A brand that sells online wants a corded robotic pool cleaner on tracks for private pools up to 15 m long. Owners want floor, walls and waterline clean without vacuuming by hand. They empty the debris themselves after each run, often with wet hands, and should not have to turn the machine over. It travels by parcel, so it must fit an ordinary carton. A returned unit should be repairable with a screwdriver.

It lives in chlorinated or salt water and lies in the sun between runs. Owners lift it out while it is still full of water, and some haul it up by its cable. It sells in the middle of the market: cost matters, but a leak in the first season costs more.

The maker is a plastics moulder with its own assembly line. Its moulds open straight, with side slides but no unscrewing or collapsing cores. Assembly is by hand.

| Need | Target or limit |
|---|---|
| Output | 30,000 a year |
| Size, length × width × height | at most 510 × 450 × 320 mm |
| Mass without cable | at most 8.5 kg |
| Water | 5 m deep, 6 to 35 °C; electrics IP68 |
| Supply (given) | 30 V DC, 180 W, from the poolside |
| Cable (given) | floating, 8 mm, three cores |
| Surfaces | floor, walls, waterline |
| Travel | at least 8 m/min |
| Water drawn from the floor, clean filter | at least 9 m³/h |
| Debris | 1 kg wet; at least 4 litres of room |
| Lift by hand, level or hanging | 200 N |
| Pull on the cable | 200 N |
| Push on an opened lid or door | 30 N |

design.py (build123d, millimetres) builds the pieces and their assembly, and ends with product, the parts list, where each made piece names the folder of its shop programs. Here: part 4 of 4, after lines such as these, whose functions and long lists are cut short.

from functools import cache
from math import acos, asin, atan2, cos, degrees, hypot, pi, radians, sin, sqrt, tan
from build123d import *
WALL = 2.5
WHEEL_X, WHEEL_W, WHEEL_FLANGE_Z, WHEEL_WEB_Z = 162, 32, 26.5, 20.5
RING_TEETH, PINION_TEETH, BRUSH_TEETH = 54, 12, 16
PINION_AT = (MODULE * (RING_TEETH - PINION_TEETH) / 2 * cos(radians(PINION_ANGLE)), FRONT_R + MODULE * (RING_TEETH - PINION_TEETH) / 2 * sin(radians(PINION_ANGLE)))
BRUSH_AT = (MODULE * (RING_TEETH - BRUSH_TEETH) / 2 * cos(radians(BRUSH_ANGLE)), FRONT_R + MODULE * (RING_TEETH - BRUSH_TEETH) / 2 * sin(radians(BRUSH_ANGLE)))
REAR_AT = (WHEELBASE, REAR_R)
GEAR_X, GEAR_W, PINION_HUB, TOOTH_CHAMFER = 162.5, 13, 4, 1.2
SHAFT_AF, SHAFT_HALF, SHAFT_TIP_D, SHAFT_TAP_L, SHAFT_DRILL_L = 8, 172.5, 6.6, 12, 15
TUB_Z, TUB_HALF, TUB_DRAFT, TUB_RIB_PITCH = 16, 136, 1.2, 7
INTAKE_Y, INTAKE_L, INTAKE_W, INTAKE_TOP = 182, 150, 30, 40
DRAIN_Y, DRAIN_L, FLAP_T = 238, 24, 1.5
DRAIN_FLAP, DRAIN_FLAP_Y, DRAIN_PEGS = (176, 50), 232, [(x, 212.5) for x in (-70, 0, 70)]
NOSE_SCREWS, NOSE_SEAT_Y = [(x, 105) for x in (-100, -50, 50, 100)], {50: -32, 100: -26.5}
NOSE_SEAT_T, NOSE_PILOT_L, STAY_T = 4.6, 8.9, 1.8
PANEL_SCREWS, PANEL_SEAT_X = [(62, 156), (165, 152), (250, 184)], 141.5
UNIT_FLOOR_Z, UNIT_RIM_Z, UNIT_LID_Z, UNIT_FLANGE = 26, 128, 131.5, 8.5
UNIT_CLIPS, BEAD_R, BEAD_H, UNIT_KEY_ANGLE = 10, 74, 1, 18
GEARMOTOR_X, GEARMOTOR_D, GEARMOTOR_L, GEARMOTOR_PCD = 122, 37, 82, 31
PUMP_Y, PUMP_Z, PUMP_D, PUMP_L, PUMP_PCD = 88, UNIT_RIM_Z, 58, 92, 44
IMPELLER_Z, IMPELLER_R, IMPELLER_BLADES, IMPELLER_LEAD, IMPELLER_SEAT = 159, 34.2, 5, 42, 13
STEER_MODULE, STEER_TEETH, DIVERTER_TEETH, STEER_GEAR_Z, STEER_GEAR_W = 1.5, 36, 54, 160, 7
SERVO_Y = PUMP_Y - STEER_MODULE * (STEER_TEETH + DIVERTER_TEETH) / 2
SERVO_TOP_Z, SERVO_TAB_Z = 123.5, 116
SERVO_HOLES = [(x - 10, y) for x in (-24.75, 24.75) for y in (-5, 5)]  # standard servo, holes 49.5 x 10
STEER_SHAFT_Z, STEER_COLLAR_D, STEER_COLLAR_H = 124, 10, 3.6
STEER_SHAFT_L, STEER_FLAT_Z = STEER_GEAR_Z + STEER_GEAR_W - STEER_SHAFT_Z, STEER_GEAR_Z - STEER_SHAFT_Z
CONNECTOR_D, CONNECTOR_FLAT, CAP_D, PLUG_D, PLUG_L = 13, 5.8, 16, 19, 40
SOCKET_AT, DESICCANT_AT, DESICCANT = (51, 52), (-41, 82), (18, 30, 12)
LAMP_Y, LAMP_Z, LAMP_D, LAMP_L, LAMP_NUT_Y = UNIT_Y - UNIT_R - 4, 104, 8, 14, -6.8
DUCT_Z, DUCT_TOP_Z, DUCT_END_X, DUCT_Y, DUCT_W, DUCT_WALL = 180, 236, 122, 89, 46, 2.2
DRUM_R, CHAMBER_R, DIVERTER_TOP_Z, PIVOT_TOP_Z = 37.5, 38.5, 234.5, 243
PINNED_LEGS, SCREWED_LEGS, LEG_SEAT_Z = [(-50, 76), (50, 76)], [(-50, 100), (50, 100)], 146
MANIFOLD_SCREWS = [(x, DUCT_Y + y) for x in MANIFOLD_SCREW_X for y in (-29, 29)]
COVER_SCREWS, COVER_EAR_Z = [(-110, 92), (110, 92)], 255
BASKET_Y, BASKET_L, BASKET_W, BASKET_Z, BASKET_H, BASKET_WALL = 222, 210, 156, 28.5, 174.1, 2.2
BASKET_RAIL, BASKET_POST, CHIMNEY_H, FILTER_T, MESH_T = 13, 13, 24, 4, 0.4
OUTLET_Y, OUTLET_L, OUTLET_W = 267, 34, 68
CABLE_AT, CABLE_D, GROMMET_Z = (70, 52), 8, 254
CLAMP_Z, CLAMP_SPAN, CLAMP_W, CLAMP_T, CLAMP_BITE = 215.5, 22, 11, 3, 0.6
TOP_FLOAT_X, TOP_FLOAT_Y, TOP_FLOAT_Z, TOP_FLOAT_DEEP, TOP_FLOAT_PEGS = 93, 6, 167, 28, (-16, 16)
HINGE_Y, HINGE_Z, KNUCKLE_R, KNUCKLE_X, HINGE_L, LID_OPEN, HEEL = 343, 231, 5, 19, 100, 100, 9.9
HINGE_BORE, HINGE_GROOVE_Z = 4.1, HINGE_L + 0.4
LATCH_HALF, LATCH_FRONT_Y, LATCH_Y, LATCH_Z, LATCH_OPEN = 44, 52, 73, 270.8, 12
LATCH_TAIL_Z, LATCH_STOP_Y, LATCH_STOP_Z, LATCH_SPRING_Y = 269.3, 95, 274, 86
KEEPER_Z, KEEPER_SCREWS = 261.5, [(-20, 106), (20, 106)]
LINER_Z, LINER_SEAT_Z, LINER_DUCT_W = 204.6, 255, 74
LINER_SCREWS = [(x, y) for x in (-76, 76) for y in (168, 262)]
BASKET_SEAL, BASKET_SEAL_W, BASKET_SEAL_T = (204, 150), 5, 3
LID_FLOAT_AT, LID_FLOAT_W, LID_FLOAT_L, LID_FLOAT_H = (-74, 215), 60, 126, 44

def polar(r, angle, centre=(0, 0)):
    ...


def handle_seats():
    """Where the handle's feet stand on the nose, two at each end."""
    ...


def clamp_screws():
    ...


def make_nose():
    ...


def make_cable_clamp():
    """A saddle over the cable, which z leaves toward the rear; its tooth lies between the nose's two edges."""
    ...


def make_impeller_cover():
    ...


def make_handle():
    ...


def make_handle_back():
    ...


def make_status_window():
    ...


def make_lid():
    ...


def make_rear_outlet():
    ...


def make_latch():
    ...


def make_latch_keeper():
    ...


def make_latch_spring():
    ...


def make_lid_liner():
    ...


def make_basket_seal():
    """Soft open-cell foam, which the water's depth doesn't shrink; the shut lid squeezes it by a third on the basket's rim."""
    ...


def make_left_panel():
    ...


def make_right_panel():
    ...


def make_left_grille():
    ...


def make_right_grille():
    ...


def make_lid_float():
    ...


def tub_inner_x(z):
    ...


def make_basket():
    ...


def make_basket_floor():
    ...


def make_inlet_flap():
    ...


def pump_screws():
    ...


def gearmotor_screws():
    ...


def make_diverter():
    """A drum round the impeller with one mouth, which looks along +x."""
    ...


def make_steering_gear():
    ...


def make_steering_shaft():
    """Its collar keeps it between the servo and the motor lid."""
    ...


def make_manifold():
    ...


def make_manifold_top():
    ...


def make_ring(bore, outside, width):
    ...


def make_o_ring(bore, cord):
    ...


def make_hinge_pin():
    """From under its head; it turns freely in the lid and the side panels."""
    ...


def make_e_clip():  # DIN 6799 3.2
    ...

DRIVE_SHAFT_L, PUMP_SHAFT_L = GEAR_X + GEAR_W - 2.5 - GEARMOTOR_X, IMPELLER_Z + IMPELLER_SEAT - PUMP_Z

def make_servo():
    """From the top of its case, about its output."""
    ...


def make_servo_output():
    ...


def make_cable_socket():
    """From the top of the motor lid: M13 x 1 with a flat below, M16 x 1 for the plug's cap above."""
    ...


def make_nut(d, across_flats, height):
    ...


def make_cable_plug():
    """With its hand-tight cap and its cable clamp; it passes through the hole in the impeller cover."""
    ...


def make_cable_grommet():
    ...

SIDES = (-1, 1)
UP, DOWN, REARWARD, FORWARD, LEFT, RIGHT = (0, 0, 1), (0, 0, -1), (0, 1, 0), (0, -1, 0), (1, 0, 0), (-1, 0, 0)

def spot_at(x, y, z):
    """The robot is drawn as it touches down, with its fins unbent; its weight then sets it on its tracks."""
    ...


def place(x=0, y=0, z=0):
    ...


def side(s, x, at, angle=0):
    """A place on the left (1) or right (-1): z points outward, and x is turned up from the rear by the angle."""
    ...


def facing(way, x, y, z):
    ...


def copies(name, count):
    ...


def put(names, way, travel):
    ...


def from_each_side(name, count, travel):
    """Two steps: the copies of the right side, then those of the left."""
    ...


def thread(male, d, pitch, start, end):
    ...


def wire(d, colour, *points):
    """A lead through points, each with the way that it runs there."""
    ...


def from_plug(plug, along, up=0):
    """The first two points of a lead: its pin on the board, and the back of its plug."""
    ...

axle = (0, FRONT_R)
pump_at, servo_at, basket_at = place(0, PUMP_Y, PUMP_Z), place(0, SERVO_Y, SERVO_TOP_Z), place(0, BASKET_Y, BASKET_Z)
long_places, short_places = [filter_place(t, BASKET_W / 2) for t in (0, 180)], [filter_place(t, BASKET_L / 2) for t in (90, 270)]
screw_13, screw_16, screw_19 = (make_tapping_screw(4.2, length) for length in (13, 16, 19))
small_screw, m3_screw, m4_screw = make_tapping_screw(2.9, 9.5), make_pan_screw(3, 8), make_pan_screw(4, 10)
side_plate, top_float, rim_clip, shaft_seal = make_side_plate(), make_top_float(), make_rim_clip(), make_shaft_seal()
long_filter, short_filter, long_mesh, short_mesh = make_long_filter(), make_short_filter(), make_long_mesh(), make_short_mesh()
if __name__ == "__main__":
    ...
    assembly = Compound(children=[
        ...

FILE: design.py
        place(0, PUMP_Y, IMPELLER_Z + IMPELLER_SEAT + WALL) * m4_screw,  # Impeller screw, thread lock-1
        servo_at * make_servo(),  # Steering servo-1
        servo_at * Rot(0, 0, 180 / STEER_TEETH) * make_servo_output(),  # Servo output-1
        *[facing(DOWN, x, SERVO_Y + y, SERVO_TAB_Z - 2.5) * small_screw for x, y in SERVO_HOLES],  # Servo screw
        place(0, SERVO_Y, STEER_SHAFT_Z) * Rot(0, 0, 180 / STEER_TEETH) * make_steering_shaft(),  # Steering shaft-1
        place(0, SERVO_Y, STEER_GEAR_Z) * Rot(0, 0, 180 / STEER_TEETH) * make_steering_gear(),  # Steering gear-1
        place(0, SERVO_Y, STEER_GEAR_Z + STEER_GEAR_W + WALL) * m4_screw,  # Steering screw, thread lock-1
        place(*SOCKET_AT, UNIT_LID_Z) * make_cable_socket(),  # Cable socket-1
        place(*SOCKET_AT, UNIT_LID_Z + 0.575) * make_o_ring(CONNECTOR_D, 1.5),  # Socket O-ring-1
        place(*SOCKET_AT, UNIT_RIM_Z - 4) * make_nut(CONNECTOR_D, 17, 4),  # Socket nut-1
        place(*SOCKET_AT, UNIT_LID_Z) * make_cable_plug(),  # Cable plug-1

        place() * make_manifold(),  # Manifold-1
        *[place(*at, LEG_SEAT_Z + WALL) * screw_13 for at in SCREWED_LEGS],  # Leg screw
        place(0, PUMP_Y, STEER_GEAR_Z) * Rot(0, 0, 90) * make_diverter(),  # Diverter-1
        place() * make_manifold_top(),  # Manifold top-1
        *[place(*at, DUCT_TOP_Z + WALL) * screw_13 for at in MANIFOLD_SCREWS],  # Manifold screw
        place(0, PUMP_Y, PIVOT_TOP_Z + 0.3) * make_ring(4.3, 12, 1),  # Pivot washer-1
        place(0, PUMP_Y, PIVOT_TOP_Z + 1.3) * screw_13,  # Pivot screw-1

        place() * make_nose(),  # Nose-1
        place() * make_status_window(),  # Status window-1
        *[facing(REARWARD, x, NOSE_SEAT_Y[abs(x)] + NOSE_SEAT_T, z) * screw_13 for x, z in NOSE_SCREWS],  # Nose screw
        place() * make_handle(),  # Handle-1
        place() * make_handle_back(),  # Handle back-1
        *[facing(REARWARD, x, y + WALL, z) * screw_19 for x, y, z in handle_seats()],  # Handle screw
        place(*CABLE_AT, CLAMP_Z) * Rot(-90, 0, 0) * make_cable_clamp(),  # Cable clamp-1
        *[facing(REARWARD, x, CABLE_AT[1] + CLAMP_T, z) * screw_16 for x, z in clamp_screws()],  # Clamp screw
        *[place(s * TOP_FLOAT_X, TOP_FLOAT_Y, TOP_FLOAT_Z) * Rot(-90, 0, 0) * top_float for s in SIDES],  # Top float
        place() * make_right_panel(),  # Right panel-1
        place() * make_left_panel(),  # Left panel-1
        *[facing((-s, 0, 0), s * tub_inner_x(z - 5), y, z) * screw_16 for s in SIDES for y, z in PANEL_SCREWS],  # Panel screw
        place() * make_right_grille(),  # Right grille-1
        place() * make_left_grille(),  # Left grille-1
        place() * make_impeller_cover(),  # Impeller cover-1
        place(*CABLE_AT, GROMMET_Z) * make_cable_grommet(),  # Cable grommet-1
        *[place(*at, COVER_EAR_Z + WALL) * screw_16 for at in COVER_SCREWS],  # Cover screw

        basket_at * make_basket(),  # Basket-1
        basket_at * make_basket_floor(),  # Basket floor-1
        basket_at * Pos(0, INTAKE_Y - BASKET_Y - 1, CHIMNEY_H) * make_inlet_flap(),  # Inlet flap-1
        *[where * long_filter for where in long_places],  # Long filter
        *[where * long_mesh for where in long_places],  # Long mesh
        *[where * short_filter for where in short_places],  # Short filter
        *[where * short_mesh for where in short_places],  # Short mesh

        place() * make_lid(),  # Lid-1
        place() * make_rear_outlet(),  # Rear outlet-1
        place() * make_lid_liner(),  # Lid liner-1
        place(0, BASKET_Y, LINER_Z - BASKET_SEAL_T) * make_basket_seal(),  # Basket seal-1
        place(*LID_FLOAT_AT, LINER_Z + WALL) * make_lid_float(),  # Lid float-1
        *[facing(DOWN, *at, LINER_SEAT_Z - WALL) * screw_16 for at in LINER_SCREWS],  # Liner screw
        place() * make_latch(),  # Latch-1
        place(0, LATCH_SPRING_Y, KEEPER_Z) * make_latch_spring(),  # Latch spring-1
        place() * make_latch_keeper(),  # Latch keeper-1
        *[facing(DOWN, *at, KEEPER_Z - WALL) * screw_13 for at in KEEPER_SCREWS],  # Keeper screw
        facing(LEFT, -HINGE_L / 2, HINGE_Y, HINGE_Z) * make_hinge_pin(),  # Hinge pin-1
        side(1, HINGE_GROOVE_Z - HINGE_L / 2, (HINGE_Y, HINGE_Z), 180) * make_e_clip(),  # Hinge clip-1
    ])

    WHITE, LIME, GREY, BLACK = "#f2f0f2 plastic", "#b4dc1e plastic", "#474c52 plastic", "black plastic"
    made = {
        "Nose": ("ASA", WHITE), "Impeller cover": ("ASA", WHITE), "Lid": ("ASA", WHITE), "Lid liner": ("ASA", GREY), "Status window": ("PC", "#26282b plastic"),
        "Handle": ("ASA", LIME), "Handle back": ("ASA", LIME), "Rear outlet": ("ASA", LIME), "Left grille": ("ASA", LIME), "Right grille": ("ASA", LIME),
        "Latch": ("acetal (POM)", LIME), "Latch keeper": ("acetal (POM)", GREY), "Latch spring": ("stainless steel 316", "stainless steel"),
        "Left panel": ("ASA", GREY), "Right panel": ("ASA", GREY), "Track cover": ("ASA", GREY),
        "Tub": ("PP", GREY), "Left frame": ("PP-GF30", GREY), "Right frame": ("PP-GF30", GREY), "Side plate": ("PP", GREY), "Intake skirt": ("PP", GREY),
        "Side float": ("foam", "white foam"), "Top float": ("foam", "white foam"), "Lid float": ("foam", "white foam"),
        "Drain flap": ("rubber EPDM", "black rubber"), "Inlet flap": ("rubber EPDM", "black rubber"),
        "Track": ("TPU", "#d3d0c0 rubber"), "Front wheel": ("PP", GREY), "Rear wheel": ("PP", GREY), "Wheel bushing": ("acetal (POM)", WHITE), "Axle bushing": ("acetal (POM)", WHITE),
        "Pinion": ("acetal (POM)", WHITE), "Brush gear": ("acetal (POM)", WHITE), "Brush mount": ("PP", GREY), "Brush shaft": ("stainless steel 316", "stainless steel"),
        "Front brush core": ("PVC", "#8d9094 plastic"), "Rear brush core": ("PVC", "#8d9094 plastic"),
        "Front brush skin": ("TPE", "#b9bbb8 rubber"), "Rear brush skin": ("TPE", "#b9bbb8 rubber"),
        "Motor housing": ("PP-GF30", BLACK), "Motor lid": ("PP-GF30", BLACK), "Drive flange": ("PP-GF30", BLACK), "Drive cap": ("PP-GF30", BLACK),
        "Rim clip": ("acetal (POM)", BLACK), "Control board": ("FR4", "green"),
        "Cable clamp": ("PP-GF30", BLACK), "Basket seal": ("foam", "black foam"),
        "Impeller": ("PP-GF30", BLACK), "Diverter": ("acetal (POM)", WHITE), "Steering gear": ("acetal (POM)", WHITE), "Steering shaft": ("stainless steel 316", "stainless steel"),
        "Manifold": ("ASA", GREY), "Manifold top": ("ASA", GREY),
        "Basket": ("PP", "#9a9ea3 plastic"), "Basket floor": ("PP", "#9a9ea3 plastic"), "Long filter": ("PP", "#9a9ea3 plastic"), "Short filter": ("PP", "#9a9ea3 plastic"),
        "Long mesh": ("fabric", "white fabric"), "Short mesh": ("fabric", "white fabric"),
    }
    screws = {
        "TAPPING 4.2x13": ["Nose screw", "Skirt screw", "Plate screw", "Mount screw", "Foot screw", "Flange screw", "Leg screw", "Manifold screw", "Pivot screw", "Keeper screw"],
        "TAPPING 4.2x16": ["Frame screw", "Stub screw", "Panel screw", "Cover screw", "Liner screw", "Clamp screw"],
        "TAPPING 4.2x19": ["Handle screw"], "TAPPING 2.9x9.5": ["Servo screw", "Board screw"], "ISO7045 M3x8": ["Gearmotor screw, thread lock"],
        "ISO7045 M4x10": ["Brush screw, thread lock", "Axle screw, thread lock", "Pinion screw, thread lock", "Pump screw, thread lock",
                          "Impeller screw, thread lock", "Steering screw, thread lock"],
        "ISO4035 M8x0.75": ["Lamp nut"],  # the lamp's own nut, with that standard's body and a finer thread
    }
    gearmotor = "brushed DC gear motor 24 V 25 W, 37 mm, 50:1, 110 rpm, 1.2 N m, shaft 8 with two flats"
    pump_motor = "brushed DC pump motor 24 V 110 W, 58 mm, 2800 rpm, 0.25 N m, with thermal protector"
    servo = "standard servo 5 V, 300 degrees, 1.9 N m, with potentiometer"
    connector = "sealed 3-pin panel socket M13, IP68, 13 A"
    pump_parts = ["Pump motor-1", "Pump bearing housing-1", "Pump rotor-1", "Front bearing outer ring-1",
                  "Front bearing inner ring-1", "Rear bearing outer ring-1", "Rear bearing inner ring-1"]
    pieces = {name: {"folder": name.lower().replace(" ", "_"), "material": material, "finish": finish} for name, (material, finish) in made.items()}
    pieces["Rim clip"]["flexible"] = True
    pieces["Basket floor"]["set"] = True
    pieces["Brush shaft"]["threads"] = [thread(False, 4, 0.7, (0, 0, s * SHAFT_HALF), (0, 0, s * (SHAFT_HALF - SHAFT_TAP_L))) for s in SIDES]
    pieces["Steering shaft"]["threads"] = [thread(False, 4, 0.7, (0, 0, STEER_SHAFT_L), (0, 0, STEER_SHAFT_L - 11))]
    pieces |= {name: {"bought": size, "material": "stainless steel 316", "finish": "stainless steel"} for size, names in screws.items() for name in names}
    pieces |= {
        "Gearmotor": {"bought": gearmotor, "material": "steel", "finish": "zinc steel", "grams": 340,
                      "threads": [thread(False, 3, 0.5, (*at, 0), (*at, -7)) for at in gearmotor_screws()]},
        "Gearmotor shaft": {"bought": gearmotor, "material": "stainless steel 316", "finish": "stainless steel", "grams": 26,
                            "threads": [thread(False, 4, 0.7, (0, 0, DRIVE_SHAFT_L), (0, 0, DRIVE_SHAFT_L - 11))]},
        "Pump motor": {"bought": pump_motor, "material": "steel", "finish": "zinc steel", "grams": 460},
        "Pump bearing housing": {"bought": pump_motor, "material": "brass", "finish": "brass", "grams": 195,
                                 "threads": [thread(False, 4, 0.7, (*at, 0), (*at, -8)) for at in pump_screws()]},
        "Pump rotor": {"bought": pump_motor, "material": "stainless steel 316", "finish": "stainless steel", "grams": 390,
                       "threads": [thread(False, 4, 0.7, (0, 0, PUMP_SHAFT_L), (0, 0, PUMP_SHAFT_L - 11))]},
        "Front bearing outer ring": {"bought": pump_motor, "material": "steel", "finish": "steel", "grams": 8},
        "Front bearing inner ring": {"bought": pump_motor, "material": "steel", "finish": "steel", "grams": 4},
        "Rear bearing outer ring": {"bought": pump_motor, "material": "steel", "finish": "steel", "grams": 6},
        "Rear bearing inner ring": {"bought": pump_motor, "material": "steel", "finish": "steel", "grams": 2},
        "Drive bearing outer ring": {"bought": "BEARING 608"},
        "Drive bearing inner ring": {"bought": "BEARING 608"},
        "Steering servo": {"bought": servo, "material": "PA6", "finish": BLACK, "grams": 58},
        "Servo output": {"bought": servo, "material": "stainless steel 316", "finish": "stainless steel", "grams": 3},
        "Shaft seal": {"bought": "twin-lip shaft seal 8 x 19 x 7, NBR, stainless spring", "material": "rubber NBR", "finish": "black rubber", "grams": 3},
        "Lid O-ring": {"bought": "ORING 132x3", "material": "rubber NBR"},
        "Flange O-ring": {"bought": "ORING 42x2", "material": "rubber NBR"},
        "Pump O-ring": {"bought": "ORING 54x2", "material": "rubber NBR"},
        "Socket O-ring": {"bought": "ORING 13x1.5", "material": "rubber NBR"},
        "Lamp O-ring": {"bought": "ORING 8x1.5", "material": "rubber NBR"},
        "Hinge pin": {"bought": "headed pin 4 x 103 with a groove for an E-clip", "material": "stainless steel 316", "finish": "stainless steel", "grams": 10},
        "Hinge clip": {"bought": "DIN6799 3.2", "material": "stainless steel 316", "finish": "stainless steel"},
        "Cable socket": {"bought": connector, "material": "PA6", "finish": BLACK, "grams": 9,
                         "threads": [thread(True, CONNECTOR_D, 1, (0, 0, -1), (0, 0, -12)), thread(True, CAP_D, 1, (0, 0, 13), (0, 0, 3))]},
        "Socket nut": {"bought": "panel nut M13 x 1", "material": "PA6", "finish": BLACK, "grams": 1, "threads": [thread(False, CONNECTOR_D, 1, (0, 0, 0), (0, 0, 4))]},
        "Cable plug": {"bought": "keyed 3-pin cable plug with screw cap M16 x 1 and cable clamp, IP68, 13 A", "material": "PA6", "finish": "blue plastic", "grams": 14,
                       "threads": [thread(False, CAP_D, 1, (0, 0, 4), (0, 0, 13))]},
        "Cable grommet": {"bought": "split cable grommet for a 20 mm hole, 8 mm cable", "material": "rubber EPDM", "finish": "grey rubber", "grams": 2},
        "Status lamp": {"bought": "sealed blue LED indicator M8 x 0.75, IP68, 20 mA", "material": "PC", "finish": "blue plastic", "grams": 2,
                        "threads": [thread(True, LAMP_D, 0.75, (0, 0, -1), (0, 0, -LAMP_L))]},
        "Desiccant": {"bought": "silica gel bag 5 g", "material": "fabric", "finish": "white fabric", "grams": 5},
        "Pivot washer": {"bought": "large washer ISO 7093 size 4, 4.3 x 12 x 1", "material": "stainless steel 316", "finish": "stainless steel", "grams": 1},
    }

    def brush_steps(brush):
        return [{"group": brush, "steps": [{"put": [f"{brush} core-1"]}, *from_each_side(f"{brush} skin", 2, 150)]}, put(f"@{brush}", DOWN, 90)]

    def track_steps(k, s):
        """Each wheel goes on alone; then the track is stretched open over both, and its lugs find their grooves."""
        return [*(put(f"{name}-{k}", (s, 0, 0), 45) for name in ("Rear wheel", "Axle screw, thread lock", "Front wheel", "Wheel bushing", "Stub screw")),
                {"put": [f"Track-{k}"], "in_place": "opened"}, put(f"Track cover-{k}", (s, 0, 0), 30)]

    def filter_steps(size, *ways):
        return [step for k, outward in enumerate(ways, 1) for step in (
            {"group": f"{size} filter {k}", "steps": [{"put": [f"{size} mesh-{k}"]}, put(f"{size} filter-{k}", outward, 10)]}, put(f"@{size} filter {k}", DOWN, 180))]

    order = [
        {"put": ["Tub-1"]}, put("Drain flap-1", DOWN, 20), put("Intake skirt-1", DOWN, 20), put(copies("Skirt screw", 4), DOWN, 20),
        {"group": "nose", "steps": [
            {"put": ["Nose-1"]}, put("Status window-1", REARWARD, 20),
            {"group": "handle", "steps": [{"put": ["Handle back-1"]}, put("Handle-1", FORWARD, 40)]}, put("@handle", FORWARD, 60), put(copies("Handle screw", 4), REARWARD, 40)]},
        put("@nose", FORWARD, 130), {"put": copies("Nose screw", 4), "path": [(0, 140, 0), (0, 0, 200)]},
        put("Right panel-1", RIGHT, 170), put("Left panel-1", LEFT, 170),
        *[{"put": copies("Panel screw", 6)[k:k + 3], "path": [(-s * 50, 0, 0), (0, 40, 0), (0, 0, 150)]} for k, s in zip((0, 3), SIDES)],
        *[step for k, (s, name) in enumerate(zip(SIDES, ("Right", "Left")), 1) for step in (
            {"group": f"{name} frame", "steps": [
                {"put": [f"{name} frame-1"]}, put(f"Axle bushing-{k}", (s, 0, 0), 20), put(f"Brush mount-{k}", (-s, 0, 0), 20), put(f"Mount screw-{k}", (s, 0, 0), 20),
                *[put("Side float-1", RIGHT, 30)] * (s < 0), put(f"Side plate-{k}", (s, 0, 0), 30), put([f"Plate screw-{2 * k - 1}", f"Plate screw-{2 * k}"], (s, 0, 0), 20)]},
            put(f"@{name} frame", (s, 0, 0), 60))],
        *from_each_side("Frame screw", 8, 22),
        *brush_steps("Front brush"), *brush_steps("Rear brush"), put(copies("Brush shaft", 2), LEFT, 360),
        *from_each_side("Brush gear", 2, 40), *from_each_side("Brush screw, thread lock", 2, 15),
        {"group": "motor unit", "steps": [
            {"put": ["Motor housing-1"]}, put("Lamp O-ring-1", FORWARD, 20), put("Status lamp-1", FORWARD, 20), put("Lamp nut-1", REARWARD, 15),
            put("Desiccant-1", UP, 110),
            {"group": "drive", "steps": [
                {"put": ["Drive flange-1"]}, put(["Gearmotor-1", "Gearmotor shaft-1"], LEFT, 100), put(copies("Gearmotor screw, thread lock", 3), RIGHT, 15),
                {"group": "cap", "steps": [{"put": ["Drive cap-1"]}, put(["Drive bearing outer ring-1", "Drive bearing inner ring-1"], LEFT, 30)]},
                put("@cap", RIGHT, 55), put("Shaft seal-1", RIGHT, 30), put("Flange O-ring-1", LEFT, 40)]},
            put("@drive", RIGHT, 50), put(copies("Flange screw", 3), RIGHT, 20), put("Lid O-ring-1", UP, 10),
            {"group": "motor lid", "steps": [
                {"put": ["Motor lid-1"]}, put("Shaft seal-3", UP, 35),
                {"group": "pump", "steps": [{"put": pump_parts}, put("Shaft seal-2", UP, 45), put("Pump O-ring-1", UP, 55)]},
                put("@pump", DOWN, 110), put(copies("Pump screw, thread lock", 4), UP, 15),
                put("Steering shaft-1", DOWN, 50), put(["Steering servo-1", "Servo output-1"], DOWN, 20), put(copies("Servo screw", 4), DOWN, 15),
                put("Socket O-ring-1", UP, 20), put("Cable socket-1", UP, 20), put("Socket nut-1", DOWN, 15), put("Control board-1", DOWN, 50), put("Board screw-1", LEFT, 15)]},
            put("@motor lid", UP, 110),
            *[put(f"Rim clip-{k + 1}", (*polar(1, k * 360 / UNIT_CLIPS), 0), 12) for k in range(UNIT_CLIPS)],
            put(["Steering gear-1", "Impeller-1"], UP, 25), put(["Steering screw, thread lock-1", "Impeller screw, thread lock-1"], UP, 15)]},
        {"put": ["@motor unit"], "path": [(40, 0, 0), (0, 30, 23), (0, 35, 0), (0, 0, 22), (8, 60, 0), (0, 0, 230)]},
        put(copies("Foot screw", 3), DOWN, 20), put("Pinion-1", RIGHT, 20), put("Pinion screw, thread lock-1", RIGHT, 15),
        *track_steps(1, -1), *track_steps(2, 1),
        {"put": copies("Top float", 2), "path": [(0, 50, 0), (0, 0, 150)]}, {"put": ["Cable plug-1"], "path": [(0, 0, 25), (0, 25, 0), (0, 0, 150)]},
        put("Cable clamp-1", REARWARD, 20), put(copies("Clamp screw", 2), REARWARD, 20),
        {"group": "jet", "steps": [{"put": ["Manifold-1"]}, put("Diverter-1", DOWN, 100)]},
        put("@jet", UP, 150), put(copies("Leg screw", 2), UP, 100), put("Manifold top-1", UP, 70), put(copies("Manifold screw", len(MANIFOLD_SCREWS)), UP, 20),
        put("Pivot washer-1", UP, 10), put("Pivot screw-1", UP, 20), put("Right grille-1", RIGHT, 60), put("Left grille-1", LEFT, 60),
        # the cover's hole was threaded over the plug beforehand, and the split grommet closes it round the cable
        {"put": ["Impeller cover-1"], "path": [(0, 0, 30), (0, 30, 0), (0, 0, 60)]}, put(copies("Cover screw", 2), UP, 25), put("Cable grommet-1", UP, 25),
        {"group": "basket", "steps": [
            {"put": ["Basket-1"]}, *filter_steps("Long", FORWARD, REARWARD), *filter_steps("Short", LEFT, RIGHT),
            {"group": "floor", "steps": [{"put": ["Basket floor-1"]}, put("Inlet flap-1", UP, 10)]}, put("@floor", DOWN, 35)]},
        put("@basket", UP, 260),
        {"group": "lid", "steps": [
            {"put": ["Lid-1"]}, put("Rear outlet-1", DOWN, 20),
            {"group": "liner", "steps": [{"put": ["Lid liner-1"]}, put("Lid float-1", UP, 80), put("Basket seal-1", DOWN, 10)]}, put("@liner", DOWN, 80), put(copies("Liner screw", 4), DOWN, 70),
            put("Latch-1", DOWN, 40), put("Latch spring-1", DOWN, 20), put("Latch keeper-1", DOWN, 20), put(copies("Keeper screw", 2), DOWN, 20)]},
        put("@lid", UP, 90), put("Hinge pin-1", RIGHT, 110), put("Hinge clip-1", REARWARD, 12),
    ]

    (socket_x, socket_y), (drive_y, drive_z) = SOCKET_AT, PINION_AT
    cables = [
        wire(CABLE_D, "blue", *(((*at, z), UP) for at, z in ((SOCKET_AT, UNIT_LID_Z + PLUG_L), (CABLE_AT, CLAMP_Z - 4), (CABLE_AT, GROMMET_Z + 3)))),
        *[wire(1.8, colour, *from_plug("supply", 3.96 * k), ((58, 50 + 3.5 * k, 109), UP), ((socket_x + 2, socket_y + 2.5 * k, UNIT_LID_Z - 12), (-0.5, 0, 0.9)))
          for k, colour in zip((-1, 0, 1), ("red", "black", "white"))],
        *[wire(1.8, colour, *from_plug("pump", 1.98 * s), ((57.5, 79 + 2 * s, 94), DOWN), ((50, 84 + 4 * s, 46), (-0.3, 0, -1)), ((35, PUMP_Y + 7 * s, 33.5), RIGHT),
               ((22, PUMP_Y + 8 * s, PUMP_Z - PUMP_L + 3), (-0.9, 0, 0.4))) for s, colour in zip(SIDES, ("red", "black"))],
        *[wire(1.2, colour, *from_plug("servo", 2.5 * k), ((50, 70 + 2.5 * k, 109), UP), ((36, 70 + 1.5 * k, 115.5), RIGHT), ((22 - 1.4 * k, 60, 113), FORWARD),
               ((22 - 1.4 * k, 32, 98), (0, -0.9, -0.4)), ((10, SERVO_Y + 1.3 * k, 92), RIGHT)) for k, colour in zip((-1, 0, 1), ("brown", "red", "orange"))],
        # the leads of the gearmotor and the lamp lie in long loops, so that they are plugged in with the lid and its board lifted clear of the housing
        *[wire(1.5, colour, *from_plug("drive", 0, 1.5 * s), ((58, 50 + s, 63), DOWN), ((52, 58 + s, 42), (-0.4, 0.2, -1)), ((34, 58 + s, 33.5), RIGHT), ((0, 55.5, 34 + s), RIGHT),
               ((-30, 62, 46 + s), (-0.8, 0.5, 0.4)), ((-52, 78, 68 + s), (-0.2, 0.3, 1)), ((-42, 72, 94 + s), (0.7, -0.7, 0.2)), ((-22, 50, drive_z + 6 * s), FORWARD),
               ((GEARMOTOR_L - GEARMOTOR_X, drive_y, drive_z + 12 * s), RIGHT)) for s, colour in zip(SIDES, ("brown", "blue"))],
        *[wire(1.2, colour, *from_plug("lamp", s), ((49, 92 + s, 95), DOWN), ((55, 68 + s, 70), (0, -0.3, -1)), ((55, 48, 50 + s), FORWARD), ((44, 27, 76 + s), (-0.4, -0.5, 0.8)),
               ((26, 8, 100 + s), (-0.8, -0.4, 0.3)), ((s, LAMP_Y + LAMP_L, LAMP_Z), (-0.85, -0.5, 0))) for s, colour in zip(SIDES, ("blue", "black"))],
    ]

    side_turn = 90 * DIVERTER_TEETH / STEER_TEETH  # of the servo, for a side port; the rest of its travel trims the spline's step
    product = {
        "name": "Tracked robotic pool cleaner",
        "yearly": 30000,
        "pieces": pieces,
        "bodies": {
            "chassis": ["Tub-1"],
            "pinion": ["Gearmotor shaft-1", "Drive bearing inner ring-1", "Pinion-1", "Pinion screw, thread lock-1"],
            "right wheel": ["Front wheel-1"],
            "left wheel": ["Front wheel-2"],
            "front brush": ["Brush shaft-1", "Front brush core-1", *copies("Front brush skin", 2), *copies("Brush gear", 2), *copies("Brush screw, thread lock", 2)],
            "rear axle": ["Brush shaft-2", "Rear brush core-1", *copies("Rear brush skin", 2), *copies("Rear wheel", 2), *copies("Axle screw, thread lock", 2)],
            "impeller": ["Pump rotor-1", "Front bearing inner ring-1", "Rear bearing inner ring-1", "Impeller-1", "Impeller screw, thread lock-1"],
            "steering gear": ["Servo output-1", "Steering shaft-1", "Steering gear-1", "Steering screw, thread lock-1"],
            "diverter": ["Diverter-1", "Pivot washer-1", "Pivot screw-1"],
            "lid": ["Lid-1", "Rear outlet-1", "Lid liner-1", "Lid float-1", "Latch keeper-1", "Latch spring-1", "Hinge pin-1", "Hinge clip-1", "Basket seal-1",
                    *copies("Liner screw", 4), *copies("Keeper screw", 2)],
            "latch": ["Latch-1"],
            "basket": ["Basket-1", "Basket floor-1", "Inlet flap-1", *(f"{size} {part}-{k}" for size in ("Long", "Short") for part in ("filter", "mesh") for k in (1, 2))],
        },
        "joins": [
            # ultrasonic welds; the ridge that melts into each seam is left off
            ["Status window-1", "Nose-1", "weld"], ["Handle-1", "Handle back-1", "weld"], ["Drive cap-1", "Drive flange-1", "weld"],
            ["Right grille-1", "Right panel-1", "snap"], ["Left grille-1", "Left panel-1", "snap"], ["Cable grommet-1", "Impeller cover-1", "snap"],
            *[[f"{name}-{k}", frame, join] for k, frame in enumerate(("Right frame-1", "Left frame-1"), 1) for name, join in (("Track cover", "snap"), ("Axle bushing", "press"))],
            *[[name, "Nose-1", "press"] for name in copies("Top float", 2)], ["Lid float-1", "Lid liner-1", "press"],
            *[[name, f"{end} brush core-1", "press"] for end in ("Front", "Rear") for name in copies(f"{end} brush skin", 2)],
            ["Shaft seal-1", "Drive cap-1", "press"], ["Shaft seal-2", "Pump bearing housing-1", "press"], ["Shaft seal-3", "Motor lid-1", "press"],
            ["Drive bearing outer ring-1", "Drive cap-1", "press"], ["Drive bearing inner ring-1", "Gearmotor shaft-1", "press"],
            ["Desiccant-1", "Motor housing-1", "press"],  # a soft bag, only wedged in its pocket
            *[[name, "Motor lid-1", "snap"] for name in copies("Rim clip", UNIT_CLIPS)],
            ["Hinge clip-1", "Hinge pin-1", "snap"], ["Basket seal-1", "Lid liner-1", "glue"], ["Basket floor-1", "Basket-1", "snap"], ["Basket floor-1", "Inlet flap-1", "stake"],
            *[[f"{size} filter-{k}", f"{size} mesh-{k}", "overmould"] for size in ("Long", "Short") for k in (1, 2)],
        ],
        "joints": [
            {"name": "drive", "type": "hinge", "on": "chassis", "moves": "pinion", "at": spot_at(-GEAR_X, *PINION_AT), "axis": LEFT},
            {"name": "right wheel", "type": "hinge", "on": "chassis", "moves": "right wheel", "at": spot_at(-WHEEL_X - 13, *axle), "axis": LEFT},
            {"name": "front brush", "type": "hinge", "on": "chassis", "moves": "front brush", "at": spot_at(0, *BRUSH_AT), "axis": LEFT},
            {"name": "left wheel", "type": "hinge", "on": "chassis", "moves": "left wheel", "at": spot_at(WHEEL_X + 13, *axle), "axis": LEFT},
            {"name": "rear axle", "type": "hinge", "on": "chassis", "moves": "rear axle", "at": spot_at(0, *REAR_AT), "axis": LEFT},
            {"name": "pump", "type": "hinge", "on": "chassis", "moves": "impeller", "at": spot_at(0, PUMP_Y, UNIT_RIM_Z), "axis": UP},
            {"name": "steering", "type": "hinge", "on": "chassis", "moves": "steering gear", "at": spot_at(0, SERVO_Y, UNIT_RIM_Z), "axis": UP, "range": [-150, 150]},
            {"name": "diverter", "type": "hinge", "on": "chassis", "moves": "diverter", "at": spot_at(0, PUMP_Y, DUCT_TOP_Z), "axis": UP},
            {"name": "lid", "type": "hinge", "on": "chassis", "moves": "lid", "at": spot_at(0, HINGE_Y, HINGE_Z), "axis": RIGHT,
             "range": [0, LID_OPEN], "after": {"latch": LATCH_OPEN}, "holds_by": "hand"},
            {"name": "latch", "type": "hinge", "on": "lid", "moves": "latch", "at": spot_at(0, LATCH_Y, LATCH_Z), "axis": RIGHT, "range": [0, LATCH_OPEN]},
            {"name": "basket", "type": "slide", "on": "chassis", "moves": "basket", "at": spot_at(0, BASKET_Y, BASKET_Z),
             "axis": UP, "range": [0, 230], "comes_out": True, "holds_by": "hand",
             "after": {"latch": LATCH_OPEN, "lid": LID_OPEN}},
        ],
        "stops": [
            {"joint": "lid", "at": LID_OPEN, "between": ["Lid-1", "Left panel-1"]},
            {"joint": "latch", "at": 0, "between": ["Latch-1", "Lid-1"]}, {"joint": "latch", "at": LATCH_OPEN, "between": ["Latch-1", "Latch keeper-1"]},
            {"joint": "basket", "at": 0, "between": ["Basket floor-1", "Tub-1"]},
        ],
        "couples": [
            {"follows": "right wheel", "drive": "drive", "ratio": PINION_TEETH / RING_TEETH, "between": ["Front wheel-1", "Pinion-1"]},
            {"follows": "front brush", "drive": "right wheel", "ratio": RING_TEETH / BRUSH_TEETH, "between": ["Brush gear-1", "Front wheel-1"]},
            {"follows": "left wheel", "drive": "front brush", "ratio": BRUSH_TEETH / RING_TEETH, "between": ["Front wheel-2", "Brush gear-2"]},
            {"follows": "rear axle", "drive": "right wheel", "between": ["Rear wheel-1", "Front wheel-1"], "belt": "Track-1"},
            {"follows": "rear axle", "drive": "left wheel", "between": ["Rear wheel-2", "Front wheel-2"], "belt": "Track-2"},
            {"follows": "diverter", "drive": "steering", "ratio": -STEER_TEETH / DIVERTER_TEETH, "between": ["Diverter-1", "Steering gear-1"]},
        ],
        "limbs": [{"name": "inlet flap", "of": "Inlet flap-1", "box": [(-90, -10.5, -1), (90, 22, 3)], "axis": LEFT, "range": [0, 70],
                   "at": spot_at(0, INTAKE_Y - 11.5, BASKET_Z + CHIMNEY_H + FLAP_T)},
                  {"name": "drain flap", "of": "Drain flap-1", "box": [(-90, -12, -1), (90, 26, 3)], "axis": RIGHT, "range": [0, 18],
                   "at": spot_at(0, DRAIN_FLAP_Y - 13, TUB_Z - FLAP_T)}],
        "springs": [{"copy": "Latch spring-1", "from": ["lid", spot_at(0, LATCH_SPRING_Y, KEEPER_Z)], "to": ["latch", spot_at(0, LATCH_SPRING_Y, LATCH_TAIL_Z)]}],
        "drives": [
            {"joint": "drive", "by": ["Gearmotor-1", "Gearmotor shaft-1"], "rated": 1.2, "peak": 3.5, "speed": 660},
            {"joint": "pump", "by": ["Pump motor-1", "Pump rotor-1"], "rated": 0.25, "peak": 0.5, "speed": 16800},
            {"joint": "steering", "by": ["Steering servo-1", "Servo output-1"], "rated": 0.6, "peak": 1.9, "speed": 300},
        ],
        "tools": [{"on": "Basket-1", "at": spot_at(0, BASKET_Y, BASKET_Z + 40), "payload_kg": 1}],
        # Supply: 30 V DC, 6 A, from the pool-side power supply, whose button stops all drives; its floating cable ends in the plug on the motor lid.
        # 30 V rail, 4.7 A at rated load: socket, 6.3 A fuse, two hybrid capacitors of 3 A ripple each, then the pump and the gearmotor.
        # Pump: MOSFET, 35 A, 10 A plug, two 18 AWG leads; a comparator holds its draw on the rail to 4.7 A, which chops to about 10 A in the motor at a standstill.
        # It turns counter-clockwise, seen from above, and its thermal protector opens if it stays jammed.
        # Gearmotor: DRV8870 bridge, which limits at 3.3 A, 5 A plug, two 22 AWG leads.
        # Both motors are wound for 24 V, and must be switched at 80% at most; the controller's firmware is left out
        # 5 V rail, 3 A, stepped down on the board: the steering servo with its potentiometer (three leads) and the status lamp (two leads).
        # 3.3 V rail, 0.25 A: controller and gyro, both on the board. The cable's third core carries the supply's commands.
        "cables": cables,  # the 18 m floating cable is drawn only up to the grommet; its swivel and the power supply are left out
        "rolls": {"along": FORWARD, "wheels": [["rear axle", *copies("Rear brush skin", 2)]], "driven_by": "rear axle"},
        "order": order,
        "show": [
            {"move": {"drive": 720, "pump": 1440, "inlet flap": 70}, "seconds": 1.5, "steady": True},
            {"move": {"drive": 1200, "pump": 2400, "steering": side_turn}, "seconds": 1, "steady": True},
            {"move": {"drive": 720, "pump": 3360, "steering": -side_turn}, "seconds": 1, "steady": True},
            {"move": {"steering": 0, "inlet flap": 0, "latch": LATCH_OPEN}, "seconds": 0.5},
            {"move": {"lid": LID_OPEN}, "seconds": 1},
            {"move": {"basket": 180}, "seconds": 1},
        ],
        "spec": {
            "grams": 7500, "size": [445, 415, 280], "volts": 30, "watts": 180, "ip": 68, "depth_m": 5,  # only the motor unit is sealed, and the rest is flooded
            # The basket is closed at its intake and at its top, so all that is picked up meets the mesh. As in such cleaners, the shell is the wall of the
            # pump's suction room and its seams have no seals: the water that they let in, up to a third, joins on the filter's clean side.
            "flows": [{"of": "water", "bar": 0.1, "in": spot_at(0, INTAKE_Y, TUB_Z + 5), "out": spot_at(*mouth), "open": {"inlet flap": 70, "steering": turn}}
                      for mouth, turn in (((0, OUTLET_Y, 268), 0), ((DUCT_END_X - 8, DUCT_Y, 205), side_turn), ((8 - DUCT_END_X, DUCT_Y, 205), -side_turn))],
            # lifted from the pool with 13 litres of water in it, level and then hanging; hauled by its cable; and a push on the open lid that tips the robot
            "loads": [*[{"on": "Handle-1", "newtons": 200, "way": way, "at": spot_at(0, -18, 252)} for way in (UP, (0, -0.7, 0.7))],
                      {"on": "Cable clamp-1", "newtons": 200, "way": UP, "at": spot_at(*CABLE_AT, CLAMP_Z)}, {"joint": "lid", "newtons": 30}],
        },
    }
